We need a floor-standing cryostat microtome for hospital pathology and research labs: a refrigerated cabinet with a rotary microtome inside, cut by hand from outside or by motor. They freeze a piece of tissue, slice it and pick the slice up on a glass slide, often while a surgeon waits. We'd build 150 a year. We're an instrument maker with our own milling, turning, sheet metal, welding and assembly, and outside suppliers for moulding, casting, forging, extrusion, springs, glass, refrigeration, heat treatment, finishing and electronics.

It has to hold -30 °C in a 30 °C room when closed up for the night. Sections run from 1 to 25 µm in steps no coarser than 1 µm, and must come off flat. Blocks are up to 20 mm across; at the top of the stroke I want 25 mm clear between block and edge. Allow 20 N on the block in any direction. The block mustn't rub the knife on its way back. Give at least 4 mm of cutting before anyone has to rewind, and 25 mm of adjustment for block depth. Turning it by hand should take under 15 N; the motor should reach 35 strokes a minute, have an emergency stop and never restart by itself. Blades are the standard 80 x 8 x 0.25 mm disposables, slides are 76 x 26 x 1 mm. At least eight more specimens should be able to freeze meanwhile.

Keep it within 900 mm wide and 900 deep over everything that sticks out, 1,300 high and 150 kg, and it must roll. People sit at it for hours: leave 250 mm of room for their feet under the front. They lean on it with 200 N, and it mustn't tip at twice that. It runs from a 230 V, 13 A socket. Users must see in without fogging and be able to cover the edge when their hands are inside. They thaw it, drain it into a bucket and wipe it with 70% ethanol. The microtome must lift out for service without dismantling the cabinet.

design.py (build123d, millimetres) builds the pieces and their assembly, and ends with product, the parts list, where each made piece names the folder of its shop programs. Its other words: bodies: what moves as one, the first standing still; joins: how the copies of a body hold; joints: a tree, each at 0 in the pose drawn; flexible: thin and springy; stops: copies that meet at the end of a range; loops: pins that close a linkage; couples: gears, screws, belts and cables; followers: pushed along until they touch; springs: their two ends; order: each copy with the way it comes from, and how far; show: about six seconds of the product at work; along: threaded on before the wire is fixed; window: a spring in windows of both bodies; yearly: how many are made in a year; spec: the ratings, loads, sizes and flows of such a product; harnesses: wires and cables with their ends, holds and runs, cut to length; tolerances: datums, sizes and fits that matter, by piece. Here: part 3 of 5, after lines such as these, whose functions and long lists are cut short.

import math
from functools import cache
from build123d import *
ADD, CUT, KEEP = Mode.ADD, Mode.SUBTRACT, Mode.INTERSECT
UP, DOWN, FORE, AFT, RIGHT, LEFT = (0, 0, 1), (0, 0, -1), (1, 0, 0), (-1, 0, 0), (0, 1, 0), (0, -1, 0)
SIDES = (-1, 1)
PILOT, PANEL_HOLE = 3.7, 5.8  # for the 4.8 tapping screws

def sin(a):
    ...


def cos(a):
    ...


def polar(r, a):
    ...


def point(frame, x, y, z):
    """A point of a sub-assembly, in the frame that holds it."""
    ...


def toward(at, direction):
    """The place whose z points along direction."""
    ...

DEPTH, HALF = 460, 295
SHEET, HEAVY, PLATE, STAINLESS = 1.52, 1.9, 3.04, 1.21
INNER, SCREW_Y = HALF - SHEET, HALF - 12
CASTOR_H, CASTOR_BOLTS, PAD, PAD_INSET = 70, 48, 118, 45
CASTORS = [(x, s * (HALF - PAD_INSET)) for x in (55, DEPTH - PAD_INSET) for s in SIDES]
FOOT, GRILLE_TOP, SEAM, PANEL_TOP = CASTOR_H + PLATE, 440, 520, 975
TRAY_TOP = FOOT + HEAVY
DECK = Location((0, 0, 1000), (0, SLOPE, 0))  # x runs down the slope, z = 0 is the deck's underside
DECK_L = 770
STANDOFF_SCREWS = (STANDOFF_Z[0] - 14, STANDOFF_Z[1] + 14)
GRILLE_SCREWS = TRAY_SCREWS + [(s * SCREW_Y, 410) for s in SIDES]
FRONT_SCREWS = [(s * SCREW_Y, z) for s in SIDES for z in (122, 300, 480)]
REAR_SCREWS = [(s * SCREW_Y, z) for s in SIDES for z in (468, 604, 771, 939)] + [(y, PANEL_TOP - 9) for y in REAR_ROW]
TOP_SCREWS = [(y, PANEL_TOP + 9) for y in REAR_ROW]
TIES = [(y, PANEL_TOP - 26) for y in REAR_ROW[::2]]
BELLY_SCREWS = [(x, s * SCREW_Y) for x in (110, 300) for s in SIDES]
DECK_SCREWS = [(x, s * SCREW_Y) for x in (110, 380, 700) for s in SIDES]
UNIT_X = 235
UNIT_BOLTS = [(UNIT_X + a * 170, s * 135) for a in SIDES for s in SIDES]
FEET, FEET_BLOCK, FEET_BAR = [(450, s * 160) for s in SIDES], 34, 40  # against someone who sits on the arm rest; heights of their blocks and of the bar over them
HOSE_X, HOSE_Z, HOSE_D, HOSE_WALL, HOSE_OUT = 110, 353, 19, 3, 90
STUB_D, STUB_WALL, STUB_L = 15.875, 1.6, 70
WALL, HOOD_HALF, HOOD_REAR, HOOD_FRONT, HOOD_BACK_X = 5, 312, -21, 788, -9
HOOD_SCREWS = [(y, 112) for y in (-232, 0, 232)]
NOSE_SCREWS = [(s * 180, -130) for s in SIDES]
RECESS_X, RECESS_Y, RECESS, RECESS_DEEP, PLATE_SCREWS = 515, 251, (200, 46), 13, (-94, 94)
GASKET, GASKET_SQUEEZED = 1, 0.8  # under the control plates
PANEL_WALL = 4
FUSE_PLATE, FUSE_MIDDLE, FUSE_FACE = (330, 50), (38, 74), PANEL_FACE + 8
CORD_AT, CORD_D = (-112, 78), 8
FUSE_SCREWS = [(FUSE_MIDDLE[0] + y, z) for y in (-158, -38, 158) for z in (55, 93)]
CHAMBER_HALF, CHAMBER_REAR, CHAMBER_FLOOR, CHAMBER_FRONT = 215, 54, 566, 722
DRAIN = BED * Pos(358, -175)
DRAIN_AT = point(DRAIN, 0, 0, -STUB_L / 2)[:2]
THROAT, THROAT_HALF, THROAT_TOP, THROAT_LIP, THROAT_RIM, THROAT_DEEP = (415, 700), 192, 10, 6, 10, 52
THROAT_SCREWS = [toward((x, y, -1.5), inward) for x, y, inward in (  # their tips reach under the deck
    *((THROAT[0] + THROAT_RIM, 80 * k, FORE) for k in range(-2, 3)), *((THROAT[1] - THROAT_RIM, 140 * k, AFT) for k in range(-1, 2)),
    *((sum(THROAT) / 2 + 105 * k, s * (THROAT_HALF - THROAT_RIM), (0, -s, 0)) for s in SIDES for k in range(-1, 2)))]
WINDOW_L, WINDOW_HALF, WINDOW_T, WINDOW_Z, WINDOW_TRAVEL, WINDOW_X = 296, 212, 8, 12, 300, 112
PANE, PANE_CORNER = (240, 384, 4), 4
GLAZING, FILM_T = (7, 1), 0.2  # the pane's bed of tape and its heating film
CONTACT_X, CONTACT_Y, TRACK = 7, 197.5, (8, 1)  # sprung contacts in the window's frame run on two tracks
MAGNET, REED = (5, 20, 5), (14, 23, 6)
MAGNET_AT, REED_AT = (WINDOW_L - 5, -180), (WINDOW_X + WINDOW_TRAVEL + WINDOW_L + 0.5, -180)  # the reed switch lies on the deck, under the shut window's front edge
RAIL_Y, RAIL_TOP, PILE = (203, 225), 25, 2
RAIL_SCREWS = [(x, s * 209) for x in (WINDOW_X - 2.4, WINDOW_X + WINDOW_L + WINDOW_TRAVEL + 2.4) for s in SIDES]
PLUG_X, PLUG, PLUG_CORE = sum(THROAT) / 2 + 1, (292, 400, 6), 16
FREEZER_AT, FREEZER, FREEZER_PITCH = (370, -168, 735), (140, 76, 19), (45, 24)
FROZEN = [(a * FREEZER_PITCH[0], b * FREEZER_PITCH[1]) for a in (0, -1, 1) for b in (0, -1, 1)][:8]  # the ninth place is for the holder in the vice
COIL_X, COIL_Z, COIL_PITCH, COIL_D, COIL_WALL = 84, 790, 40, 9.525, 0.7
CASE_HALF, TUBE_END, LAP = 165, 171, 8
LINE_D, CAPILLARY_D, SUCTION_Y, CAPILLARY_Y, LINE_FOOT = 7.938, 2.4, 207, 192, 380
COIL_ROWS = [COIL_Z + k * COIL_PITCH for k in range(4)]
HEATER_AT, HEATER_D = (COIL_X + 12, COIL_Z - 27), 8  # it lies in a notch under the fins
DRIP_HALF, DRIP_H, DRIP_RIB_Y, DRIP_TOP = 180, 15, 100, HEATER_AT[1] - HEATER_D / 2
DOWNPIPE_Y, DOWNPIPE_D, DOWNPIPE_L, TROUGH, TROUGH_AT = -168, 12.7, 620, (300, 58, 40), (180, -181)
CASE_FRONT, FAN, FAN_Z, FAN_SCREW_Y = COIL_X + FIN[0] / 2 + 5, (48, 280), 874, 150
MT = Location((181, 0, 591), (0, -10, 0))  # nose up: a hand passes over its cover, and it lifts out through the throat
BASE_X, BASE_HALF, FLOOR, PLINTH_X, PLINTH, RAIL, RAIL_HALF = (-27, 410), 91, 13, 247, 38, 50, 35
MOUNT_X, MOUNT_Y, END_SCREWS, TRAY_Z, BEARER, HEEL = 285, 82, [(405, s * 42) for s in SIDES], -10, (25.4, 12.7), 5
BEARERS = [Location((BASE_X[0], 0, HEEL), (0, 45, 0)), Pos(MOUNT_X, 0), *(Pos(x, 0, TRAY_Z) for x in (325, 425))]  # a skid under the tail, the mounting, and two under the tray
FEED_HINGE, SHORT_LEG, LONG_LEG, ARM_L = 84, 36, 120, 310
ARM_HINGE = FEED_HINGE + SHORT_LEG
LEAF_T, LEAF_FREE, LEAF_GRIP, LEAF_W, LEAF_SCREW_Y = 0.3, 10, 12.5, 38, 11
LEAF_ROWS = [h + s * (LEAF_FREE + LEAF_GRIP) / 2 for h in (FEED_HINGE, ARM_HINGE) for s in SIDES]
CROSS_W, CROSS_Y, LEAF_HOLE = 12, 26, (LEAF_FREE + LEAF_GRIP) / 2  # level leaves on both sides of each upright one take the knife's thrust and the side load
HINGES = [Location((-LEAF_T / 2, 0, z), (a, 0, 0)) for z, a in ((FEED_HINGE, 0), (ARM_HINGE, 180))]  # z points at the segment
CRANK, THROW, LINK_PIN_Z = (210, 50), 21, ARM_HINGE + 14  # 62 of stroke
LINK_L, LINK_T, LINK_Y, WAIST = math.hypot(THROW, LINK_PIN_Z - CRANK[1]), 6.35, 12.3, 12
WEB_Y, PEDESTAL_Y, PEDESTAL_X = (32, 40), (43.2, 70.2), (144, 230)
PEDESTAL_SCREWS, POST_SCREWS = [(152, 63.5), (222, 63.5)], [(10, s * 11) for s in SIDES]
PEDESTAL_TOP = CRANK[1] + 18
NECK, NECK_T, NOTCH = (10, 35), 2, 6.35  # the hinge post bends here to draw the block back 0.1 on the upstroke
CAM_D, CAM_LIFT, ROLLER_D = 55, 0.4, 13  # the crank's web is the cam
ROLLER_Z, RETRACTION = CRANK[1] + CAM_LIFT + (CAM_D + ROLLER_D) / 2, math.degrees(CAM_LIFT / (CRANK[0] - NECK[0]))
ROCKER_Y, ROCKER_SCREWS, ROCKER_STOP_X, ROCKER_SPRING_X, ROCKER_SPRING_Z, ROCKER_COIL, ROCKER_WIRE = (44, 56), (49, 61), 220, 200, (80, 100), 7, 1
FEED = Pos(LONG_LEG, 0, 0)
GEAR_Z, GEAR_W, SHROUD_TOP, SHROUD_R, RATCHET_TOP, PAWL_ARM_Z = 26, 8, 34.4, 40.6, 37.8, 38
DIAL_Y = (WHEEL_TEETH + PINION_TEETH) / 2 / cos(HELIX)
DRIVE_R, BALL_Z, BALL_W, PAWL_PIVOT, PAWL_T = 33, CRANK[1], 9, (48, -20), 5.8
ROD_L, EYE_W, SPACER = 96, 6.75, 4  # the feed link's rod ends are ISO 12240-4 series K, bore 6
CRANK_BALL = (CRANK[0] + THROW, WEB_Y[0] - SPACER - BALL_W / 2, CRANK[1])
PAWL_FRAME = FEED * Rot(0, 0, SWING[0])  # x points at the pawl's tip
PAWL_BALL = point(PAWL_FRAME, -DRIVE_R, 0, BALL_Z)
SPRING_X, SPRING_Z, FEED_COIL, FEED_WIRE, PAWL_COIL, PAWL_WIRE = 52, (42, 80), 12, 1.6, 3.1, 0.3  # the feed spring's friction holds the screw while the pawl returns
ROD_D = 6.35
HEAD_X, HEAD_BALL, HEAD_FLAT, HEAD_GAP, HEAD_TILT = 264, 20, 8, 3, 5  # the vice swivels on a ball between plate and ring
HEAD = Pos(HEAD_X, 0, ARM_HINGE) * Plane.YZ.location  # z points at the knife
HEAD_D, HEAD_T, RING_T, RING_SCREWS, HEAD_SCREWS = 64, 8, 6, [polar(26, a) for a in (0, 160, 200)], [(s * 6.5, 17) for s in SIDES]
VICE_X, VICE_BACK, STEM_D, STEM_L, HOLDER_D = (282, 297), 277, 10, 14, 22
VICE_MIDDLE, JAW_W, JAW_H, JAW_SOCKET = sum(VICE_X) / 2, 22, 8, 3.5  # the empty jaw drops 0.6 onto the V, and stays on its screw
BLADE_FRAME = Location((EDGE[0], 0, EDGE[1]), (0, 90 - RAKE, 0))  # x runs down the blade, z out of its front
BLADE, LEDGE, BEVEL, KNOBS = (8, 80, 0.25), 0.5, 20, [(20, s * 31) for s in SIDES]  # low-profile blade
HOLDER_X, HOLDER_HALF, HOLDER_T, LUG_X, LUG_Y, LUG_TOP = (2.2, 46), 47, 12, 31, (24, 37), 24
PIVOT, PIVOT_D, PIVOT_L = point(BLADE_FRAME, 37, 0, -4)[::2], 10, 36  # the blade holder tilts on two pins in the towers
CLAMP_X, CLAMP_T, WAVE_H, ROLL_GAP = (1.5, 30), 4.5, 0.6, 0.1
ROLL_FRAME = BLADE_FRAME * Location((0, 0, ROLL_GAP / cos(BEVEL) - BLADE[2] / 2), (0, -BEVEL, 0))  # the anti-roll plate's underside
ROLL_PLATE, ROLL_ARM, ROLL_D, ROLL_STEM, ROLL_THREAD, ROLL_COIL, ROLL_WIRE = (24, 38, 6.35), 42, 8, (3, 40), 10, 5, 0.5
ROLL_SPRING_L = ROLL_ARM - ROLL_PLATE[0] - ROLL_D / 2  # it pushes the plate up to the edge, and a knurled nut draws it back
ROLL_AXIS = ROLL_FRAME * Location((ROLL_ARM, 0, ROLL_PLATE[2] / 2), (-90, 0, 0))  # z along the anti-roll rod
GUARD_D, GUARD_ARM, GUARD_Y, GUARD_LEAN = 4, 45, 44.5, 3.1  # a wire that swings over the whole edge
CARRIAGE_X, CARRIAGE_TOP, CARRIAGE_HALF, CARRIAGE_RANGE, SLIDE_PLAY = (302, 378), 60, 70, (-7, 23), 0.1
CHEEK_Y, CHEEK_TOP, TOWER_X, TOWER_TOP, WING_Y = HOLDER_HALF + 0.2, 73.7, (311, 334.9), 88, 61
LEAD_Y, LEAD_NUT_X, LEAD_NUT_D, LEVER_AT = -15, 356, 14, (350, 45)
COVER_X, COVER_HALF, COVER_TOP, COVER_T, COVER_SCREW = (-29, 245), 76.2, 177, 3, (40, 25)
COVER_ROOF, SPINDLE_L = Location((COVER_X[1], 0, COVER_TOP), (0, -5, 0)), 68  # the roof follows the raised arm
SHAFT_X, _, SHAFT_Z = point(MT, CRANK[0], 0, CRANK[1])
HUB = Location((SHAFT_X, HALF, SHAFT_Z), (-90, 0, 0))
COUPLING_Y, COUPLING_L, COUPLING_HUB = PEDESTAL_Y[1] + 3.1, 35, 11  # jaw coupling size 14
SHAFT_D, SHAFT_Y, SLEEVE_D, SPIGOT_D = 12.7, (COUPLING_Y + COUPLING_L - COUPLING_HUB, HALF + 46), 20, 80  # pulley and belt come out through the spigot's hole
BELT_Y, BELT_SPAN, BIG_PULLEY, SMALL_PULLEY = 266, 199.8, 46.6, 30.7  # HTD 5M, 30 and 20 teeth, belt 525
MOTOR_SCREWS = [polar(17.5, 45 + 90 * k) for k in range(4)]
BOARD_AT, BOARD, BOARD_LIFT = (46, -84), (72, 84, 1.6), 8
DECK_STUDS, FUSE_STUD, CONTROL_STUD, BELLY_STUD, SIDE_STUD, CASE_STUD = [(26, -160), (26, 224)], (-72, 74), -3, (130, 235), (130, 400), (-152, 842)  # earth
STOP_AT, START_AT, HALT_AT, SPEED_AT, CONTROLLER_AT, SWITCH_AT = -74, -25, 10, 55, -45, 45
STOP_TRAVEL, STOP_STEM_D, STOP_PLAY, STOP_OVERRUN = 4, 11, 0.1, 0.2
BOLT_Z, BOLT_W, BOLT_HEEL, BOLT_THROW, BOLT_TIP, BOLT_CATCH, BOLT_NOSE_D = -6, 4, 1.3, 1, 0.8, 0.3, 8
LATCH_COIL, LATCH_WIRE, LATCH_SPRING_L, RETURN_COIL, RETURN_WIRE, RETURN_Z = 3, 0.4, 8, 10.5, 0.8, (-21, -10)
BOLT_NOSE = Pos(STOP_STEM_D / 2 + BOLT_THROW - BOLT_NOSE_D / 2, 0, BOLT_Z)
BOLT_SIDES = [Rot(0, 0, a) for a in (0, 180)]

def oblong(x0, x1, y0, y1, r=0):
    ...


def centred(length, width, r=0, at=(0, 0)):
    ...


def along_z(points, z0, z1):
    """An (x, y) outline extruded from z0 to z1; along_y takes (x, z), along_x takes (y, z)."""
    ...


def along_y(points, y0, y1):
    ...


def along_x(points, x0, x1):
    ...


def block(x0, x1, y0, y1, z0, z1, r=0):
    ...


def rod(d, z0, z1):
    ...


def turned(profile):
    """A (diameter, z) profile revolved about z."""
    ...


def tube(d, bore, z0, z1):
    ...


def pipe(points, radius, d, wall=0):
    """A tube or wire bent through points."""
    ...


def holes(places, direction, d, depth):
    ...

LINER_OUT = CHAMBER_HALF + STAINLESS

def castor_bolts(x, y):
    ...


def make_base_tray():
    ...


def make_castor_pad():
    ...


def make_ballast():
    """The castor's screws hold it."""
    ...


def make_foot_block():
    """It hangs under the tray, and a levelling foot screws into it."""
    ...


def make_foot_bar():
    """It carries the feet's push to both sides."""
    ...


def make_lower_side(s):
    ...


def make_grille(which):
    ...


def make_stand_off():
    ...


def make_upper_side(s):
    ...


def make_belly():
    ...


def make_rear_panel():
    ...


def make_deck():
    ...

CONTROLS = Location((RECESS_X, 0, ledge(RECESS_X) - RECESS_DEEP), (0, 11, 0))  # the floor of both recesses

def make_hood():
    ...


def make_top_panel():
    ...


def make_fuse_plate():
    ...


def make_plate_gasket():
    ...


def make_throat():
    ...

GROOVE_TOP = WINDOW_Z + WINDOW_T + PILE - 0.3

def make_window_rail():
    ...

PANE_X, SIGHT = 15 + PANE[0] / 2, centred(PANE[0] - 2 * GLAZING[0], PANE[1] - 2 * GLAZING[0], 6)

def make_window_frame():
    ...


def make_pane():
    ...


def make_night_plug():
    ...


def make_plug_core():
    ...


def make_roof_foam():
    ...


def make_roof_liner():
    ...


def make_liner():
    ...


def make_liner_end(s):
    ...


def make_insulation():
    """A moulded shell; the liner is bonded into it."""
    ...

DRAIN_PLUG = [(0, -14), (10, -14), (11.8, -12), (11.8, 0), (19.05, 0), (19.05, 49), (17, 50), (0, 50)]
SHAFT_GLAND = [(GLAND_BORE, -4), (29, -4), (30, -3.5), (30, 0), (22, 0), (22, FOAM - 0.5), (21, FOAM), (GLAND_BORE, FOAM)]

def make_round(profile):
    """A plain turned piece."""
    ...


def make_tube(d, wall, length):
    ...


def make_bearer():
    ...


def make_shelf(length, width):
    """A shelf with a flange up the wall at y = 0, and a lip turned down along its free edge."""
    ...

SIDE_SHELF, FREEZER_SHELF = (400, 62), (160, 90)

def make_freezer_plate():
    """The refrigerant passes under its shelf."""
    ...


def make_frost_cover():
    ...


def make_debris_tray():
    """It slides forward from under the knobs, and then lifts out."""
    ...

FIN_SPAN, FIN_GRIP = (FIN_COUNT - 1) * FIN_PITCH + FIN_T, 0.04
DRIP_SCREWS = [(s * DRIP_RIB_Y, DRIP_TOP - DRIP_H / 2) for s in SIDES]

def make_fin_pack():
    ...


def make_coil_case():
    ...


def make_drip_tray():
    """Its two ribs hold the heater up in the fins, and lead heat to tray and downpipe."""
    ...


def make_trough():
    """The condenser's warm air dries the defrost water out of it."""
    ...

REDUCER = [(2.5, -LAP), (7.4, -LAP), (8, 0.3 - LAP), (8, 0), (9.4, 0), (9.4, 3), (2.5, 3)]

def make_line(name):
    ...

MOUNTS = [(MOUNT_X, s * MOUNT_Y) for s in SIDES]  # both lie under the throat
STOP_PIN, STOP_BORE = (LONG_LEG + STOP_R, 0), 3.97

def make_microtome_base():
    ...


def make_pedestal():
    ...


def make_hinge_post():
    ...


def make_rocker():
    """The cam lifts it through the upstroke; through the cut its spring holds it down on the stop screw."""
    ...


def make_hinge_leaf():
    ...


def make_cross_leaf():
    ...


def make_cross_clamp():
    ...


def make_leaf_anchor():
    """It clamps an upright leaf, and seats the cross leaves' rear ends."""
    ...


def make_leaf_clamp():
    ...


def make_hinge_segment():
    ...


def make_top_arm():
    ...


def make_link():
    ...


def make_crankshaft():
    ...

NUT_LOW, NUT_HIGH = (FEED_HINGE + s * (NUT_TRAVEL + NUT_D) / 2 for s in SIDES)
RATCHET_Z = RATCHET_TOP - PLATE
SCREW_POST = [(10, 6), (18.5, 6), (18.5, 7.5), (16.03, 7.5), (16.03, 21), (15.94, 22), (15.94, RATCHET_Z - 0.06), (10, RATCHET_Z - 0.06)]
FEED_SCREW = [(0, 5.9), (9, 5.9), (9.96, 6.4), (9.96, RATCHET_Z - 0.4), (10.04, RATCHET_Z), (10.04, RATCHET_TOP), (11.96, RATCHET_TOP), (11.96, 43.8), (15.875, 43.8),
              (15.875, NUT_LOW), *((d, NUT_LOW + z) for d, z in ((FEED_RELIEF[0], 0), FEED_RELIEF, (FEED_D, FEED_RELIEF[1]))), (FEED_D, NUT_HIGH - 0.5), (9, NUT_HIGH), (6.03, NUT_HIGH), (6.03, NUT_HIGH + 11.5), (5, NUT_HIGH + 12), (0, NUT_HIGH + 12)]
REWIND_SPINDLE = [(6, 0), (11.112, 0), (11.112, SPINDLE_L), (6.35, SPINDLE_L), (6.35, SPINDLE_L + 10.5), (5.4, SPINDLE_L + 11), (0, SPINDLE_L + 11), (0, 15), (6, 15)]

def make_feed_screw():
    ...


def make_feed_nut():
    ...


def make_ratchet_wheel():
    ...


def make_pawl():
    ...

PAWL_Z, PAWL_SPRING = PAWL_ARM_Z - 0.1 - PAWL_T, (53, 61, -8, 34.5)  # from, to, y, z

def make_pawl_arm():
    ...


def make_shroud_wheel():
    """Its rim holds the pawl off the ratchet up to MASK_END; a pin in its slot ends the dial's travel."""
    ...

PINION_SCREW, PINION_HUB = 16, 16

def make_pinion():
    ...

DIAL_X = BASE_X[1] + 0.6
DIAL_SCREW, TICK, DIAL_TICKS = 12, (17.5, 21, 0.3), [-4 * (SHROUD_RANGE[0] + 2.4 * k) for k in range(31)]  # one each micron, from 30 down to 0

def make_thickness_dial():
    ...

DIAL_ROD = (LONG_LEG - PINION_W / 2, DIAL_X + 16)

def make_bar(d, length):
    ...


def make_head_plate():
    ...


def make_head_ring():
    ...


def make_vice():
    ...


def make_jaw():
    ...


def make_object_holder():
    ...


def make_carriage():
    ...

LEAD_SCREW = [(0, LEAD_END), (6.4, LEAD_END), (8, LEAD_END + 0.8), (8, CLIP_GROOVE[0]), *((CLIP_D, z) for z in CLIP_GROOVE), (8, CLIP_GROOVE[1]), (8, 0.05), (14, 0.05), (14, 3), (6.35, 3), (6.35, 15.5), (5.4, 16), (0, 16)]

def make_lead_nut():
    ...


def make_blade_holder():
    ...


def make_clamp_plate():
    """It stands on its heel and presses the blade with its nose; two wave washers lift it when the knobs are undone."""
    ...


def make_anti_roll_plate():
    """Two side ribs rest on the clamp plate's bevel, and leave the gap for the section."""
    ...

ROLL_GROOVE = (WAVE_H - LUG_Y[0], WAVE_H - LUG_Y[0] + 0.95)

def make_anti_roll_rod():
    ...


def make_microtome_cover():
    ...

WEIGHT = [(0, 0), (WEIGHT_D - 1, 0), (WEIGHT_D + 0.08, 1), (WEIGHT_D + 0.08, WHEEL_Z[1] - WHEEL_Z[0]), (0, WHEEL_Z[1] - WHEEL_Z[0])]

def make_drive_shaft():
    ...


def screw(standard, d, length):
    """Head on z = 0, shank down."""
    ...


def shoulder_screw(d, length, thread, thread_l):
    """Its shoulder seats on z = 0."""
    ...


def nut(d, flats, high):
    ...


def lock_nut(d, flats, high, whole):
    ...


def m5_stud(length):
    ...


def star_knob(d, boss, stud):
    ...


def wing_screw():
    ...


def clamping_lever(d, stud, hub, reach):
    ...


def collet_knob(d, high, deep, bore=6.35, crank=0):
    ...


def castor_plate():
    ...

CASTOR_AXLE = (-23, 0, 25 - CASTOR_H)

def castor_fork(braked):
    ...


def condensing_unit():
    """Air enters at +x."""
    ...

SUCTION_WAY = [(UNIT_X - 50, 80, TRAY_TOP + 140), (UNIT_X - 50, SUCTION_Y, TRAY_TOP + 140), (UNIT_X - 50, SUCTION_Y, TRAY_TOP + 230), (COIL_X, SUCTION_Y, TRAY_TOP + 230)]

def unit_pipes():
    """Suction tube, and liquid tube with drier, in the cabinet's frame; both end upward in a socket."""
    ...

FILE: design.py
def chamber_fan():
    """It draws through the coil's case, which lies at x = 0, and blows forward."""
    with BuildPart() as fan:
        add(along_y(oblong(0, FAN[0], -FAN[0] / 2, FAN[0] / 2, 6), -FAN[1] / 2, FAN[1] / 2))
        add(along_x(centred(2 * FAN_SCREW_Y + 16, 20, 3), 0, 2))
        add([block(FAN[0] - 3, FAN[0], -110, 130, z - 2, z + 2) for z in (-12, -4, 4, 12)], mode=CUT)
        holes([(0, s * FAN_SCREW_Y, 0) for s in SIDES], FORE, 3.4, 2)
    return fan.part


def pulley(d, bore, hub):
    """Teeth undrawn; hub is the side of its boss."""
    return turned([(bore, -7 * hub), (d + 6, -7 * hub), (d + 6, -5.5 * hub), (d, -5.5 * hub), (d, 5.5 * hub), (d + 6, 5.5 * hub), (d + 6, 7 * hub), (bore + 14, 7 * hub), (bore + 14, 14.5 * hub), (bore, 14.5 * hub)])


def belt():
    with BuildPart() as band:
        for grow, mode in ((2, ADD), (0, CUT)):
            big, small = BIG_PULLEY / 2 + grow, SMALL_PULLEY / 2 + grow
            a = math.degrees(math.asin((big - small) / BELT_SPAN))
            top, foot = [polar(big, k) for k in (a, -90, 180 - a)], [(x, y + BELT_SPAN) for x, y in (polar(small, k) for k in (180 - a, 90, a))]
            loop = Wire([Edge.make_three_point_arc(*top), Edge.make_line(top[2], foot[0]), Edge.make_three_point_arc(*foot), Edge.make_line(foot[2], top[0])])
            add(Pos(0, 0, -4.5) * Solid.extrude(Face(loop), (0, 0, 9)), mode=mode)
    return band.part


def gear_motor():
    with BuildPart() as motor:
        add(turned([(0, -117), (42, -117), (42, 0), (25, 0), (25, 2.5), (8.1, 2.5), (8.1, -20), (0, -20)]))
        holes([(*p, 0) for p in MOTOR_SCREWS], DOWN, 4, 8)
    return motor.part


ROD_FRAME = Plane(CRANK_BALL, x_dir=Vector(PAWL_BALL) - Vector(CRANK_BALL), z_dir=UP).location


def ball_link():
    """Two rod ends, turned 90 degrees to each other."""
    with BuildPart() as link:
        add(toward((0, 0, 0), FORE) * rod(5, 7, ROD_L - 7))
        add([p * rod(18, -EYE_W / 2, EYE_W / 2) for p in (toward((0, 0, 0), RIGHT), Pos(ROD_L, 0))])
        with Locations((0, 0), (ROD_L, 0)):
            Sphere(6.37, mode=CUT)
    return link.part


def link_ball():
    return Sphere(6.35) & tube(14, 6, -BALL_W / 2, BALL_W / 2)


def snap_in(head, high, d, deep):
    """A round part that snaps into a panel whose face is z = 0."""
    return turned([(0, -deep), (d - 1, -deep), (d - 1, -7), (d + 1, -SHEET - 0.1), (d, -SHEET - 0.1), (d, 0), (head, 0), (head, 2), (head - 2, 2), (head - 3, high, 1), (0, high)])


def snap_box(front, body, high, deep):
    with BuildPart() as unit:
        add(along_z(centred(*front, 2), 0, high))
        add(along_z(centred(*body), -deep, 0))
        add(along_y([(-body[0] / 2 - 0.6, -SHEET - 0.1), (body[0] / 2 + 0.6, -SHEET - 0.1), (body[0] / 2, -7), (-body[0] / 2, -7)], -5, 5))
    return unit.part


def stop_tooth(d):
    """A 45 degree ramp below, a steep catch on top."""
    root = d - 2 * BOLT_THROW
    return BOLT_NOSE * turned([(0, -BOLT_THROW), (root, -BOLT_THROW), (d, 0), (d, BOLT_TIP), (root, BOLT_TIP + BOLT_CATCH), (0, BOLT_TIP + BOLT_CATCH)])


def stop_body():
    """Each bolt has a pocket for running and one for stopped; their round sides cam it back when the head is twisted."""
    bore, pocket = STOP_STEM_D + STOP_PLAY, stop_tooth(BOLT_NOSE_D + STOP_PLAY)
    with BuildPart() as body:
        add(turned([(0, -28), (16, -28), (16, 0), (20, 0), (20, 5), (13.1, 5), (13.1, 1 - STOP_TRAVEL), (bore, 1 - STOP_TRAVEL), (bore, RETURN_Z[0]), (0, RETURN_Z[0])]))
        add([side * Pos(0, 0, z) * pocket for side in BOLT_SIDES for z in (0, STOP_OVERRUN - STOP_TRAVEL)], mode=CUT)
    return body.part

def stop_head():
    with BuildPart() as head:
        add(turned([(0, RETURN_Z[1]), (STOP_STEM_D, RETURN_Z[1]), (STOP_STEM_D, 1), (13, 1), (13, 9.5), (25, 9.5), (25, 18), (30, 19), (30, 27, 2.5), (0, 27)]))
        add(along_x(centred(BOLT_W + STOP_PLAY, BOLT_W + STOP_PLAY, 0, (0, BOLT_Z)), -STOP_STEM_D, STOP_STEM_D), mode=CUT)
    return head.part


def stop_bolt():
    with BuildPart() as bolt:
        add([stop_tooth(BOLT_NOSE_D), BOLT_NOSE * rod(BOLT_NOSE_D - 2 * BOLT_THROW, -BOLT_W / 2, BOLT_W / 2)])
        add(along_x(centred(BOLT_W, BOLT_W, 0, (0, BOLT_Z)), BOLT_HEEL, STOP_STEM_D), mode=KEEP)
        holes([(0, 0, BOLT_Z)], FORE, LATCH_COIL + STOP_PLAY, LATCH_SPRING_L / 2)
    return bolt.part


TIE_OUT = 12


def cord_tie():
    """Its foot snaps into the panel; z points out of it and y up."""
    with BuildPart() as tie:
        add(snap_in(9, 4, PANEL_HOLE - 0.1, 9))
        add(toward((0, 0, TIE_OUT - 2), FORE) * tube(CORD_D + 5, CORD_D, -1.5, 1.5))
        add(pipe([(0, 0, TIE_OUT + 3), (0, 0, TIE_OUT + 13), (0, -36, TIE_OUT + 18)], 8, 2.4))
    return tie.part


def tie_mount():
    """The bundle lies along y."""
    with BuildPart() as mount:
        add(along_z(centred(13, 19, 2), 0, 1.5))
        add(along_x(oblong(-4.5, 4.5, 1.5, 4.5), -3, 3))
        add(along_x(oblong(-2.5, 2.5, 1.5, 3.2), -3, 3), mode=CUT)
    return mount.part


def heating_film():
    """Its two tails lie under the contacts' flanges."""
    with BuildPart() as film:
        add(along_z(centred(*PANE[:2], PANE_CORNER, (PANE_X, 0)), 0, FILM_T))
        add([block(CONTACT_X - 5, CONTACT_X + 16, s * (CONTACT_Y - 16), s * (CONTACT_Y + 4.5), 0, FILM_T, 2) for s in SIDES])
        holes([(CONTACT_X, s * CONTACT_Y, 0) for s in SIDES], UP, 5.2, FILM_T)
    return film.part


def mains_plug():
    """BS 1363, simplified; the cord enters at the origin, from +z, and the pins point to -y."""
    with BuildPart() as plug:
        add(along_y([(-24, -16, 6), (-24, -40, 8), (-10, -64, 8), (10, -64, 8), (24, -40, 8), (24, -16, 6)], -10, 10))
        add(turned([(0, 0), (11, 0), (14, -16), (0, -16)]))
        add([block(s * 11.1 - 3.2, s * 11.1 + 3.2, -27.7, -10, -30, -26) for s in SIDES] + [block(-2, 2, -32.7, -10, -54.2, -46.2)])
    return plug.part


def rear(y, z, out=SHEET):
    return toward((-out, y, z), AFT)


def on_fuse_plate(y, z):
    return DECK * toward((FUSE_FACE, y, z), AFT)


def control(s, x=0):
    """A place on the face of the left (-1) or right (1) control plate."""
    return DECK * CONTROLS * Pos(x, s * RECESS_Y, GASKET_SQUEEZED + SHEET)


UPRIGHT = Plane.YZ.location  # a flat (y, z) blank stood across the cabinet
WINDOW = DECK * Pos(WINDOW_X, 0, WINDOW_Z)
NIGHT_PLUG = DECK * Pos(PLUG_X, 0, THROAT_TOP)
FREEZER_PLATE = Pos(*FREEZER_AT)
SWIVELS = [Location((*p, CASTOR_H), (0, 0, a)) for p, a in zip(CASTORS, (0, 180, 85, 0))]
HOLDER = MT * toward((VICE_X[1], 0, ARM_HINGE), FORE)
VICE_KNOB = MT * Pos(VICE_MIDDLE, 0, ARM_HINGE + STEM_D / 2 + JAW_H - JAW_SOCKET + 20)
ROLL, KNIFE, SWIVEL = MT * ROLL_AXIS, MT * BLADE_FRAME, MT * HEAD
ROLL_NUT = ROLL * toward((ROLL_D / 2, 0, 0), FORE)
WINGS = [MT * Pos(PIVOT[0], s * WING_Y, PIVOT[1] + PIVOT_D / 2 + 12) for s in SIDES]
HEAD_LEVER = SWIVEL * Location((*RING_SCREWS[0], HEAD_GAP + RING_T), (0, 0, 30))
ROLLER = MT * toward((CRANK[0], ROCKER_Y[0], ROLLER_Z), LEFT)
CROSS_SEATS = [MT * h * Rot(0, a, 0) * Pos(-LEAF_HOLE, s * CROSS_Y, LEAF_T / 2) for h in HINGES for a in (0, 180) for s in SIDES]
DIAL_AXIS = MT * Location((0, DIAL_Y, GEAR_Z), (0, 90, 0)) * Rot(0, 0, 90)
LEAD_AXIS = MT * Location((BASE_X[1], LEAD_Y, GEAR_Z), (0, 90, 0))
LEVER_TIP = RAIL_HALF - (RAIL - LEVER_AT[1] - 2.4) * sin(30) / cos(30)
LEVER = MT * Location((LEVER_AT[0], LEVER_TIP + 40, LEVER_AT[1]), (-90, 0, -105))
LINK_ANGLE = math.degrees(math.atan2(LINK_PIN_Z - CRANK[1], -THROW))
HOSE_TOP, HOSE_STRETCHED = -46, 21  # where it lies on the stub
HOSE = [point(DRAIN, 0, 0, -STAINLESS - STUB_L), point(DRAIN, 0, 0, -170), (HOSE_X, DRAIN_AT[1], HOSE_Z), (HOSE_X, -HALF - 12, HOSE_Z), (HOSE_X, -HALF - HOSE_OUT, HOSE_Z - 6)]
PLUNGER_BODY = [(6.1, -20), (12, -20), (12, 0), (15, 0), (15, 7), (6.1, 7)]
PLUNGER_PIN = [(0, -26), (5, -26), (6, -25.5), (6, 7.1), (13, 7.1), (13, 18), (25, 22), (25, 31, 4), (0, 31)]
PULL = 6
STOP_SEAT = control(-1, STOP_AT)
MAINS_PLUG = Location((-14, 280, 800), (0, 0, -90))
EARTH_STUDS = [  # host, its thickness, rings, and the face that they lie on; grilles and rear panel are earthed only by their screws
    *(("Deck", SHEET, rings, DECK * Pos(*p, SHEET)) for p, rings in zip(DECK_STUDS, (1, 3))),
    ("Fuse plate", SHEET, 1, DECK * Pos(FUSE_FACE + SHEET, *FUSE_STUD) * UPRIGHT),
    ("Cooling control plate", SHEET, 1, control(1, CONTROL_STUD) * Location((0, 0, -SHEET), (180, 0, 0))),
    ("Belly", SHEET, 1, Location((*BELLY_STUD, SEAM), (180, 0, 180))),
    ("Lower side right", SHEET, 1, Location((SIDE_STUD[0], INNER, SIDE_STUD[1]), (90, 0, 180))),
    ("Coil case", STAINLESS, 1, Location((CASE_FRONT, *CASE_STUD), (0, 90, -90))),
]

if __name__ == "__main__":
    panel_screw, plate_screw, m5 = screw("TAPPING", 4.8, 13), screw("TAPPING", 2.9, 9.5), screw("ISO4762", 5, 16)
    pad, stand_off, rail, bearer, coil_tube = make_castor_pad(), make_stand_off(), make_window_rail(), make_bearer(), make_tube(COIL_D, COIL_WALL, 2 * TUBE_END)
    leaf, leaf_clamp, holder, blade_knob = make_hinge_leaf(), make_leaf_clamp(), make_object_holder(), star_knob(20, 18, 10)
    gasket, wing, pivot_pin, clinch_nut = make_plate_gasket(), wing_screw(), rod(PIVOT_D, 0, PIVOT_L), turned([(5, -0.9), (6.4, -0.9), (6.4, 0), (8.7, 0), (8.7, 2), (5, 2)])
    track, contact_tip = block(0, WINDOW_TRAVEL + 2 * CONTACT_X, -TRACK[0] / 2, TRACK[0] / 2, 0, TRACK[1] / 2), SHEET + TRACK[1] - WINDOW_Z - WINDOW_T - FILM_T
    contact = turned([(0, contact_tip), (3, contact_tip, 1), (3, -14), (5, -14), (5, 0), (8, 0), (8, 1), (0, 1)])
    top_plate, free_fork, braked_fork, castor_wheel = castor_plate(), castor_fork(False), castor_fork(True), turned([(6.1, -10), (50, -10, 4), (50, 10, 4), (6.1, 10)])
    suction, liquid = unit_pipes()
    pile = along_z(centred(WINDOW_L + WINDOW_TRAVEL - 10, 8), 0, PILE)
    bush, ball, mount, tie = turned([(12, 0), (24, 0), (24, 3), (18.03, 3), (18.03, 12), (12, 12)]), link_ball(), tie_mount(), cord_tie()
    plunger_body, plunger_pin, wave_washer, button_nut = turned(PLUNGER_BODY), turned(PLUNGER_PIN), tube(12, 6.5, 0, WAVE_H), nut(16, 19, 3)
    m5_nut, m6_nut, m8_nut, m8, hood_screw = lock_nut(5, 8, 4.7, 6.2), lock_nut(6, 10, 5.2, 7), lock_nut(8, 13, 6.8, 9.2), screw("ISO7380", 8, 16), screw("TAPPING", 4.8, 16)
    ballast, weight, anchor, cross_leaf, cross_clamp = make_ballast(), make_round(WEIGHT), make_leaf_anchor(), make_cross_leaf(), make_cross_clamp()
    foot_block, levelling_foot = make_foot_block(), turned([(0, 0), (40, 0), (40, 5), (20, 12), (10, 12), (10, 52), (0, 52)])
    big_fuse, small_fuse, blank, standoff = snap_in(19, 12, 15, 40), snap_in(15, 11, 12.5, 36), snap_in(16, 3.5, 12.5, 9), tube(4.2, 3, 0, BOARD_LIFT)
    e_clip, crank_knob = tube(14, 7, 0, 0.9) - block(-8, 0, -2.9, 2.9, 0, 1), collet_knob(36, 15, 11, crank=11)
    grommet = turned([(8.5, -2), (12, -2), (13.5, 0), (12, 0), (12, SHEET), (16, SHEET), (16, SHEET + 2), (8.5, SHEET + 2)])
    button, latch_bolt = turned([(0, -26), (16, -26), (16, 0), (18, 0), (18, 1.5), (13, 1.5), (13, 2.5), (0, 2.5)]), stop_bolt()
    assembly = Compound(children=[
        Location() * make_base_tray(),  # Base tray-1
        *[Location((*p, CASTOR_H), (0, 0, a)) * pad for p, a in zip(CASTORS, (0, -90, 90, 180))],  # Castor pad
        *[Pos(*p, CASTOR_H) * top_plate for p in CASTORS[:2]],  # Castor plate
        *[Pos(*p, CASTOR_H) * top_plate for p in CASTORS[2:]],  # Braked castor plate
        *[p * free_fork for p in SWIVELS[:2]],  # Castor fork
        *[p * braked_fork for p in SWIVELS[2:]],  # Braked castor fork
        *[p * toward(CASTOR_AXLE, RIGHT) * castor_wheel for p in SWIVELS[:2]],  # Castor wheel
        *[p * toward(CASTOR_AXLE, RIGHT) * castor_wheel for p in SWIVELS[2:]],  # Braked castor wheel
        *[toward((*p, CASTOR_H - 2), DOWN) * screw("ISO7380", 6, 16) for c in CASTORS for p in castor_bolts(*c)],  # Castor screw
        *[Pos(*p, TRAY_TOP) * m6_nut for c in CASTORS[2:] for p in castor_bolts(*c)],  # Castor nut
        *[Pos(*p, TRAY_TOP) * ballast for p in CASTORS[:2]],  # Ballast
        *[Pos(*p, FOOT) * foot_block for p in FEET],  # Foot block
        Pos(FEET[0][0], 0, TRAY_TOP) * make_foot_bar(),  # Foot bar-1
        *[Pos(*p) * levelling_foot for p in FEET],  # Levelling foot
        Location() * make_lower_side(-1),  # Lower side left-1
        Location() * make_lower_side(1),  # Lower side right-1
        Pos(-SHEET, 0) * UPRIGHT * make_grille("rear"),  # Rear grille-1
        Pos(DEPTH - SHEET, 0) * UPRIGHT * make_grille("front"),  # Front grille-1
        *[Pos(0, s * SCREW_Y) * stand_off for s in SIDES],  # Stand-off
        Location() * make_upper_side(-1),  # Upper side left-1
        Location() * make_upper_side(1),  # Upper side right-1
        Location() * make_belly(),  # Belly-1
        Pos(-SHEET, 0) * UPRIGHT * make_rear_panel(),  # Rear panel-1
        DECK * make_deck(),  # Deck-1
        DECK * make_hood(),  # Hood-1
        DECK * make_top_panel(),  # Top panel-1
        DECK * Pos(FUSE_FACE, 0) * UPRIGHT * make_fuse_plate(),  # Fuse plate-1
        *[toward((*p, SEAM + SHEET), UP) * panel_screw for p in BELLY_SCREWS],  # Belly screw
        *[DECK * Pos(*p, SHEET) * panel_screw for p in DECK_SCREWS],  # Deck screw
        *[rear(*p) * panel_screw for p in GRILLE_SCREWS + REAR_SCREWS],  # Panel screw
        *[rear(s * SCREW_Y, z, SHEET + HEAVY) * panel_screw for s in SIDES for z in STANDOFF_SCREWS],  # Panel screw
        *[toward((DEPTH, *p), FORE) * panel_screw for p in FRONT_SCREWS],  # Panel screw
        *[rear(*p, PANEL_WALL) * panel_screw for p in TOP_SCREWS],  # Top panel screw
        *[DECK * toward((HOOD_REAR, *p), AFT) * hood_screw for p in HOOD_SCREWS],  # Hood screw
        *[DECK * toward((DECK_L + WALL, *p), FORE) * hood_screw for p in NOSE_SCREWS],  # Hood screw
        *[on_fuse_plate(*p) * plate_screw for p in FUSE_SCREWS],  # Fuse plate screw
        *[Location((-SHEET, *p), (90, -90, 0)) * tie for p in TIES],  # Cord tie
        DECK * make_throat(),  # Throat-1
        *[DECK * p * plate_screw for p in THROAT_SCREWS],  # Throat screw
        *[DECK * Location((WINDOW_X + (WINDOW_L + WINDOW_TRAVEL) / 2, 0), (0, 0, a)) * rail for a in (180, 0)],  # Window rail
        *[DECK * Pos(WINDOW_X + (WINDOW_L + WINDOW_TRAVEL) / 2, s * (RAIL_Y[0] + 4.5), GROOVE_TOP - PILE) * pile for s in SIDES],  # Pile strip
        *[DECK * Pos(*p, RAIL_TOP) * screw("TAPPING", 4.8, 32) for p in RAIL_SCREWS],  # Rail screw
        WINDOW * make_window_frame(),  # Window frame-1
        WINDOW * Pos(PANE_X, 0, WINDOW_T - PANE[2]) * make_pane(),  # Pane-1
        WINDOW * Pos(PANE_X, 0, WINDOW_T - PANE[2]) * (along_z(centred(*PANE[:2], PANE_CORNER), -GLAZING[1], 0) - along_z(SIGHT, -GLAZING[1], 0)),  # Glazing tape-1
        WINDOW * Pos(0, 0, WINDOW_T) * heating_film(),  # Window heater-1
        *[WINDOW * Pos(CONTACT_X, s * CONTACT_Y, WINDOW_T + FILM_T) * contact for s in SIDES],  # Window contact
        *[DECK * Pos(WINDOW_X, s * CONTACT_Y, SHEET) * track for s in SIDES],  # Track back
        *[DECK * Pos(WINDOW_X, s * CONTACT_Y, SHEET + TRACK[1] / 2) * track for s in SIDES],  # Contact track
        WINDOW * Pos(sum(THROAT) / 2 - WINDOW_X - WINDOW_TRAVEL, 0) * (along_z(centred(285, 384), -2.6, 0) - along_z(centred(271, 370), -2.6, 0)),  # Window seal-1
        WINDOW * along_z(centred(*MAGNET[:2], 0, MAGNET_AT), 0, MAGNET[2]),  # Window magnet-1
        DECK * Pos(*REED_AT, SHEET) * along_z(centred(*REED[:2], 1), 0, REED[2]),  # Window switch-1
        NIGHT_PLUG * make_night_plug(),  # Night plug-1
        NIGHT_PLUG * Pos(-1, 0, -PLUG_CORE) * make_plug_core(),  # Plug core-1
        DECK * make_roof_foam(),  # Roof foam-1
        DECK * make_roof_liner(),  # Roof liner-1
        Location() * make_liner(),  # Liner-1
        Pos(0, -LINER_OUT) * make_liner_end(-1),  # Liner end left-1
        Pos(0, CHAMBER_HALF) * make_liner_end(1),  # Liner end right-1
        Location() * make_insulation(),  # Insulation-1
        *[MT * p * bearer for p in BEARERS],  # Bearer
        Location((430, CHAMBER_HALF, 750), (0, 0, 180)) * make_shelf(*SIDE_SHELF),  # Side shelf-1
        Pos(FREEZER_AT[0], -CHAMBER_HALF, FREEZER_AT[2]) * make_shelf(*FREEZER_SHELF),  # Freezer shelf-1
        FREEZER_PLATE * make_freezer_plate(),  # Freezer plate-1
        FREEZER_PLATE * make_frost_cover(),  # Frost cover-1
        MT * Pos(0, 0, TRAY_Z) * make_debris_tray(),  # Debris tray-1
        DRAIN * Pos(0, 0, -STAINLESS) * make_tube(STUB_D, STUB_WALL, STUB_L),  # Drain stub-1
        DRAIN * make_round(DRAIN_PLUG),  # Drain plug-1
        Location() * (pipe(HOSE, 60, HOSE_D, HOSE_WALL) + DRAIN * tube(HOSE_STRETCHED, STUB_D - 0.06, -STUB_L - 5, HOSE_TOP)),  # Drain hose-1
        DRAIN * tube(HOSE_STRETCHED + 2, HOSE_STRETCHED, HOSE_TOP - 16, HOSE_TOP - 8),  # Hose clip-1
        toward((HOSE_X, -HALF, HOSE_Z), RIGHT) * turned([(20, -3), (32, -3, 1.5), (32, 0), (25, 0), (25, SHEET), (27.5, SHEET), (25, SHEET + 3), (20, SHEET + 3)]),  # Hose grommet-1
        Pos(UNIT_X, 0, TRAY_TOP) * condensing_unit(),  # Condensing unit-1
        Location() * suction,  # Suction tail-1
        Location() * liquid,  # Liquid tail-1
        Location() * pipe([*SUCTION_WAY, (COIL_X, SUCTION_Y, SEAM)], 14, 21.6, 6),  # Lagging-1
        *[toward((*p, FOOT), DOWN) * m8 for p in UNIT_BOLTS],  # Unit screw
        *[Pos(*p, TRAY_TOP + 2) * m8_nut for p in UNIT_BOLTS],  # Unit nut
        Location((0, FIN_SPAN / 2, 0), (90, 0, 0)) * make_fin_pack(),  # Fin pack-1
        Location() * make_coil_case(),  # Coil case-1
        *[toward((COIL_X, TUBE_END, z), RIGHT) * coil_tube for z in COIL_ROWS[:2]],  # Coil tube
        Location() * make_line("freezer loop"),  # Freezer loop-1
        Pos(COIL_X, 0, COIL_ROWS[2]) * make_line("hairpin"),  # Hairpin-1
        Pos(COIL_X, 0, COIL_ROWS[1]) * make_line("return bend"),  # Return bend-1
        Location() * make_line("suction line"),  # Suction line-1
        Location() * make_line("capillary"),  # Capillary-1
        toward((COIL_X, TUBE_END, COIL_Z), RIGHT) * make_round(REDUCER),  # Reducer-1
        toward((HEATER_AT[0], 0, HEATER_AT[1]), RIGHT) * rod(HEATER_D, -CASE_HALF - 5, CASE_HALF + 5),  # Defrost heater-1
        *[toward((HEATER_AT[0], s * CASE_HALF, HEATER_AT[1]), (0, s, 0)) * tube(15, HEATER_D, 0, 1.2) for s in SIDES],  # Heater clip
        Location() * make_drip_tray(),  # Drip tray-1
        *[toward((CASE_FRONT, *p), FORE) * screw("ISO7380", 4, 10) for p in DRIP_SCREWS],  # Drip tray screw
        Pos(COIL_X, DOWNPIPE_Y, DRIP_TOP - DRIP_H) * make_tube(DOWNPIPE_D, STUB_WALL, DOWNPIPE_L),  # Downpipe-1
        Pos(*TROUGH_AT, TRAY_TOP) * make_trough(),  # Trough-1
        Pos(CASE_FRONT, 0, FAN_Z) * chamber_fan(),  # Chamber fan-1
        *[toward((CASE_FRONT + 2, s * FAN_SCREW_Y, FAN_Z), FORE) * screw("TAPPING", 2.9, 6.5) for s in SIDES],  # Fan screw
        MT * make_microtome_base(),  # Microtome base-1
        *[MT * Pos(*p, FLOOR) * screw("ISO4762", 6, 25) for p in MOUNTS],  # Mounting screw
        *[MT * Pos(*p, PLINTH) * screw("ISO4762", 4, 8) for p in END_SCREWS],  # End screw
        MT * make_pedestal(),  # Pedestal-1
        MT * make_hinge_post(),  # Hinge post-1
        *[MT * toward((*p, 6), DOWN) * m5 for p in PEDESTAL_SCREWS + POST_SCREWS],  # Base screw
        *[MT * toward((CRANK[0], y - 3 * s, CRANK[1]), (0, s, 0)) * bush for y, s in zip(PEDESTAL_Y, (1, -1))],  # Crank bush
        MT * Location((CRANK[0], WEB_Y[0], CRANK[1]), (-90, 0, 0)) * make_crankshaft(),  # Crankshaft-1
        MT * toward((CRANK_BALL[0], WEB_Y[1], CRANK[1]), LEFT) * rod(6, 0, 36),  # Crank pin-1
        MT * toward((CRANK_BALL[0], LINK_Y - 0.1, CRANK[1]), LEFT) * tube(16, 6, 0, 8),  # Crank collar-1
        *[p * tube(9, 6.2, 0, SPACER) for p in (MT * toward((CRANK_BALL[0], WEB_Y[0], CRANK[1]), LEFT), MT * Pos(*PAWL_BALL) * Pos(0, 0, BALL_W / 2))],  # Ball spacer
        MT * Location((CRANK_BALL[0], LINK_Y + LINK_T, CRANK[1]), (90, 0, LINK_ANGLE)) * make_link(),  # Link-1
        MT * toward((CRANK[0], WAIST, LINK_PIN_Z), RIGHT) * shoulder_screw(6, 8, 5, 9.5),  # Arm pin-1
        MT * make_rocker(),  # Rocker-1
        *[MT * toward((NECK[0], ROCKER_Y[1], z), RIGHT) * screw("ISO4762", 5, 25) for z in ROCKER_SCREWS],  # Rocker screw
        ROLLER * turned([*m5_stud(12), (9, 0), (9, 0.5), (6, 0.5), (6, 9.7), (9, 9.7), (9, 10.2), (0, 10.2)]),  # Roller stud-1
        ROLLER * tube(ROLLER_D, 6.04, 0.6, 9.6),  # Roller-1
        MT * Pos(ROCKER_STOP_X, sum(ROCKER_Y) / 2, PEDESTAL_TOP + (ROCKER_STOP_X - NECK[0]) * sin(RETRACTION) + 25) * screw("ISO4026", 5, 25),  # Rocker stop screw, thread lock-1
        MT * Pos(ROCKER_SPRING_X, sum(ROCKER_Y) / 2, ROCKER_SPRING_Z[0]) * tube(ROCKER_COIL, ROCKER_COIL - 2 * ROCKER_WIRE, 0, ROCKER_SPRING_Z[1] - ROCKER_SPRING_Z[0]),  # Rocker spring-1
        MT * Pos(ROCKER_SPRING_X, sum(ROCKER_Y) / 2, ROCKER_SPRING_Z[1]) * screw("ISO4762", 4, 40),  # Rocker spring screw, thread lock-1
        *[MT * Pos(-LEAF_T, 0, z) * UPRIGHT * leaf for z in (FEED_HINGE, ARM_HINGE)],  # Hinge leaf
        *[MT * Pos(-LEAF_T - PLATE, 0, z) * UPRIGHT * leaf_clamp for z in LEAF_ROWS[1:3]],  # Leaf clamp
        *[MT * toward((-LEAF_T - PLATE, s * LEAF_SCREW_Y, z), AFT) * screw("ISO4762", 4, 12) for z in LEAF_ROWS[1:3] for s in SIDES],  # Leaf screw
        *[MT * h * anchor for h in HINGES],  # Leaf anchor
        *[MT * h * toward((-LEAF_FREE / 2 - LEAF_GRIP, s * LEAF_SCREW_Y, -LEAF_HOLE), AFT) * screw("ISO7380", 4, 25) for h in HINGES for s in SIDES],  # Anchor screw
        *[MT * h * Pos(0, s * CROSS_Y, -LEAF_T / 2) * cross_leaf for h in HINGES for s in SIDES],  # Cross leaf
        *[p * cross_clamp for p in CROSS_SEATS],  # Cross clamp
        *[p * Pos(0, 0, PLATE) * screw("ISO7380", 4, 10) for p in CROSS_SEATS],  # Cross screw
        MT * make_hinge_segment(),  # Hinge segment-1
        MT * make_top_arm(),  # Top arm-1
        MT * make_line("pointer"),  # Feed pointer-1
        MT * Pos(SPRING_X, 0, SPRING_Z[0]) * tube(FEED_COIL, FEED_COIL - 2 * FEED_WIRE, 0, SPRING_Z[1] - SPRING_Z[0]),  # Feed spring-1
        MT * FEED * make_round(SCREW_POST),  # Screw post-1
        MT * FEED * make_feed_screw(),  # Feed screw-1
        MT * FEED * Pos(0, 0, FEED_SCREW[0][1] - 1.6) * tube(12, 6.4, 0, 1.6),  # Thrust washer-1

        MT * FEED * toward((0, 0, FEED_SCREW[0][1] - 1.6), DOWN) * screw("ISO7380", 6, 10),  # Thrust screw, thread lock-1
        MT * FEED * Location((0, 0, FEED_HINGE), (90, 0, 0)) * make_feed_nut(),  # Feed nut-1
        MT * FEED * Pos(0, 0, NUT_HIGH) * make_round(REWIND_SPINDLE),  # Rewind spindle-1
        MT * FEED * Pos(0, 0, NUT_HIGH + SPINDLE_L) * crank_knob,  # Rewind knob-1
        MT * FEED * Pos(0, 0, RATCHET_Z) * make_ratchet_wheel(),  # Ratchet wheel-1
        MT * FEED * make_shroud_wheel(),  # Shroud wheel-1
        MT * Pos(*STOP_PIN, 2) * rod(4, 0, 28),  # Shroud stop-1
        MT * PAWL_FRAME * make_pawl_arm(),  # Pawl arm-1
        MT * PAWL_FRAME * Pos(0, 0, PAWL_Z) * make_pawl(),  # Pawl-1
        MT * PAWL_FRAME * toward((*PAWL_PIVOT, PAWL_ARM_Z), DOWN) * shoulder_screw(5, 6, 4, 5),  # Pawl pin-1
        MT * PAWL_FRAME * toward((PAWL_SPRING[0], *PAWL_SPRING[2:]), FORE) * tube(PAWL_COIL, PAWL_COIL - 2 * PAWL_WIRE, 0, PAWL_SPRING[1] - PAWL_SPRING[0]),  # Pawl spring-1
        MT * PAWL_FRAME * toward((PAWL_SPRING[1] + 5, *PAWL_SPRING[2:]), FORE) * screw("ISO4026", 4, 5),  # Pawl spring screw, thread lock-1
        MT * ROD_FRAME * ball_link(),  # Feed link-1
        *[MT * toward(p, w) * ball for p, w in ((CRANK_BALL, RIGHT), (PAWL_BALL, UP))],  # Link ball
        MT * Pos(*PAWL_BALL) * Pos(0, 0, BALL_W / 2 + SPACER) * screw("ISO4762", 6, 20),  # Ball screw, thread lock-1
        DIAL_AXIS * Pos(0, 0, LONG_LEG) * make_pinion(),  # Pinion-1
        DIAL_AXIS * toward((6.35 / 2 + 5, 0, LONG_LEG + PINION_SCREW), FORE) * screw("ISO4026", 4, 5),  # Pinion screw, thread lock-1
        DIAL_AXIS * Pos(0, 0, DIAL_ROD[0]) * make_bar(ROD_D, DIAL_ROD[1] - DIAL_ROD[0]),  # Dial rod-1
        DIAL_AXIS * Pos(0, 0, DIAL_X) * make_thickness_dial(),  # Thickness dial-1
        DIAL_AXIS * toward((0, 6.35 / 2 + 10, DIAL_X + DIAL_SCREW), RIGHT) * screw("ISO4026", 4, 10),  # Dial screw, thread lock-1
        *[p * wave_washer for p in (DIAL_AXIS * Pos(0, 0, BASE_X[1]), *(KNIFE * Pos(*k, LEDGE) for k in KNOBS))],  # Wave washer
        MT * make_microtome_cover(),  # Microtome cover-1
        *[MT * toward((COVER_SCREW[0], s * COVER_HALF, COVER_SCREW[1]), (0, s, 0)) * screw("ISO7380", 4, 12) for s in SIDES],  # Cover screw
        MT * make_vice(),  # Vice-1
        SWIVEL * Rot(0, 180, 0) * make_head_plate(),  # Head plate-1
        *[SWIVEL * Pos(*p, -HEAD_GAP - 4) * screw("ISO4762", 4, 12) for p in HEAD_SCREWS],  # Head screw
        SWIVEL * ((Sphere(HEAD_BALL / 2) & rod(HEAD_BALL + 2, -HEAD_BALL, HEAD_FLAT)) - rod(6, HEAD_FLAT - 9, HEAD_FLAT)),  # Head ball-1
        SWIVEL * Pos(0, 0, HEAD_FLAT + 9) * screw("ISO4026", 6, 16),  # Head stud, thread lock-1
        SWIVEL * make_head_ring(),  # Head ring-1
        *[SWIVEL * Pos(*p, HEAD_GAP + RING_T) * screw("ISO4762", 5, 20) for p in RING_SCREWS[1:]],  # Ring screw, thread lock
        HEAD_LEVER * clamping_lever(5, 20, 14, 36),  # Head lever-1
        MT * Pos(VICE_MIDDLE, 0, ARM_HINGE + STEM_D / 2) * make_jaw(),  # Jaw-1
        VICE_KNOB * star_knob(25, 6, 20),  # Vice knob-1
        *[p * holder for p in (HOLDER, *(FREEZER_PLATE * Pos(*k, FREEZER[2]) for k in FROZEN))],  # Object holder
        MT * make_carriage(),  # Carriage-1
        MT * Pos(LEAD_NUT_X, LEAD_Y, GEAR_Z) * make_lead_nut(),  # Lead nut-1
        LEAD_AXIS * make_round(LEAD_SCREW),  # Lead screw-1
        *[p * e_clip for p in (LEAD_AXIS * Pos(0, 0, -12.98), ROLL * Pos(0, 0, ROLL_GROOVE[0]))],  # E-clip
        LEAD_AXIS * Pos(0, 0, 5) * crank_knob,  # Carriage knob-1
        LEVER * clamping_lever(6, 40, 14, 45),  # Carriage lever-1
        KNIFE * make_blade_holder(),  # Blade holder-1
        *[MT * toward((PIVOT[0], s * CARRIAGE_HALF, PIVOT[1]), (0, -s, 0)) * pivot_pin for s in SIDES],  # Pivot pin
        *[p * wing for p in WINGS],  # Wing screw
        KNIFE * along_y([(0, -BLADE[2] / 2), (0.4, -BLADE[2]), (BLADE[0], -BLADE[2]), (BLADE[0], 0), (0.4, 0)], -BLADE[1] / 2, BLADE[1] / 2),  # Blade-1
        KNIFE * make_clamp_plate(),  # Clamp plate-1
        ROLL * Rot(0, 0, -GUARD_LEAN) * make_line("guard"),  # Blade guard-1
        ROLL * tube(9, GUARD_D, LUG_Y[1], LUG_Y[1] + 1.2),  # Guard clip-1
        ROLL * tube(9, GUARD_D + 0.2, LUG_Y[0] - WAVE_H, LUG_Y[0]),  # Guard wave washer-1
        ROLL * toward((0, 0, LUG_Y[0] - WAVE_H), DOWN) * collet_knob(18, 9, 7, GUARD_D),  # Guard knob-1
        *[KNIFE * Pos(*p, CLAMP_T) * blade_knob for p in KNOBS],  # Blade knob
        MT * ROLL_FRAME * make_anti_roll_plate(),  # Anti-roll plate-1
        ROLL * toward((ROLL_PLATE[0] - 10 - ROLL_ARM, 0, 0), FORE) * make_bar(*ROLL_STEM),  # Anti-roll stem-1
        ROLL * make_anti_roll_rod(),  # Anti-roll rod-1
        ROLL * toward((-ROLL_D / 2, 0, 0), AFT) * tube(ROLL_COIL, ROLL_COIL - 2 * ROLL_WIRE, 0, ROLL_SPRING_L),  # Anti-roll spring-1
        ROLL_NUT * turned([(3, 0), (6, 0), (6, 3.9), (12, 3.9), (12, 6.9), (3, 6.9)]),  # Anti-roll nut-1
        ROLL * tube(14, ROLL_D + 0.2, -LUG_Y[0], ROLL_GROOVE[0]),  # Anti-roll wave washer-1
        ROLL * toward((0, 0, -CARRIAGE_HALF - 1), DOWN) * collet_knob(18, 20, 12),  # Anti-roll knob-1
        toward((SHAFT_X, COUPLING_Y, SHAFT_Z), RIGHT) * (tube(30, 10, 0, COUPLING_L) - [rod(11.96, 0, COUPLING_HUB), rod(SHAFT_D, COUPLING_L - COUPLING_HUB, COUPLING_L)]),  # Coupling-1
        HUB * make_drive_shaft(),  # Drive shaft-1
        toward((SHAFT_X, CHAMBER_HALF, SHAFT_Z), RIGHT) * make_round(SHAFT_GLAND),  # Shaft gland-1
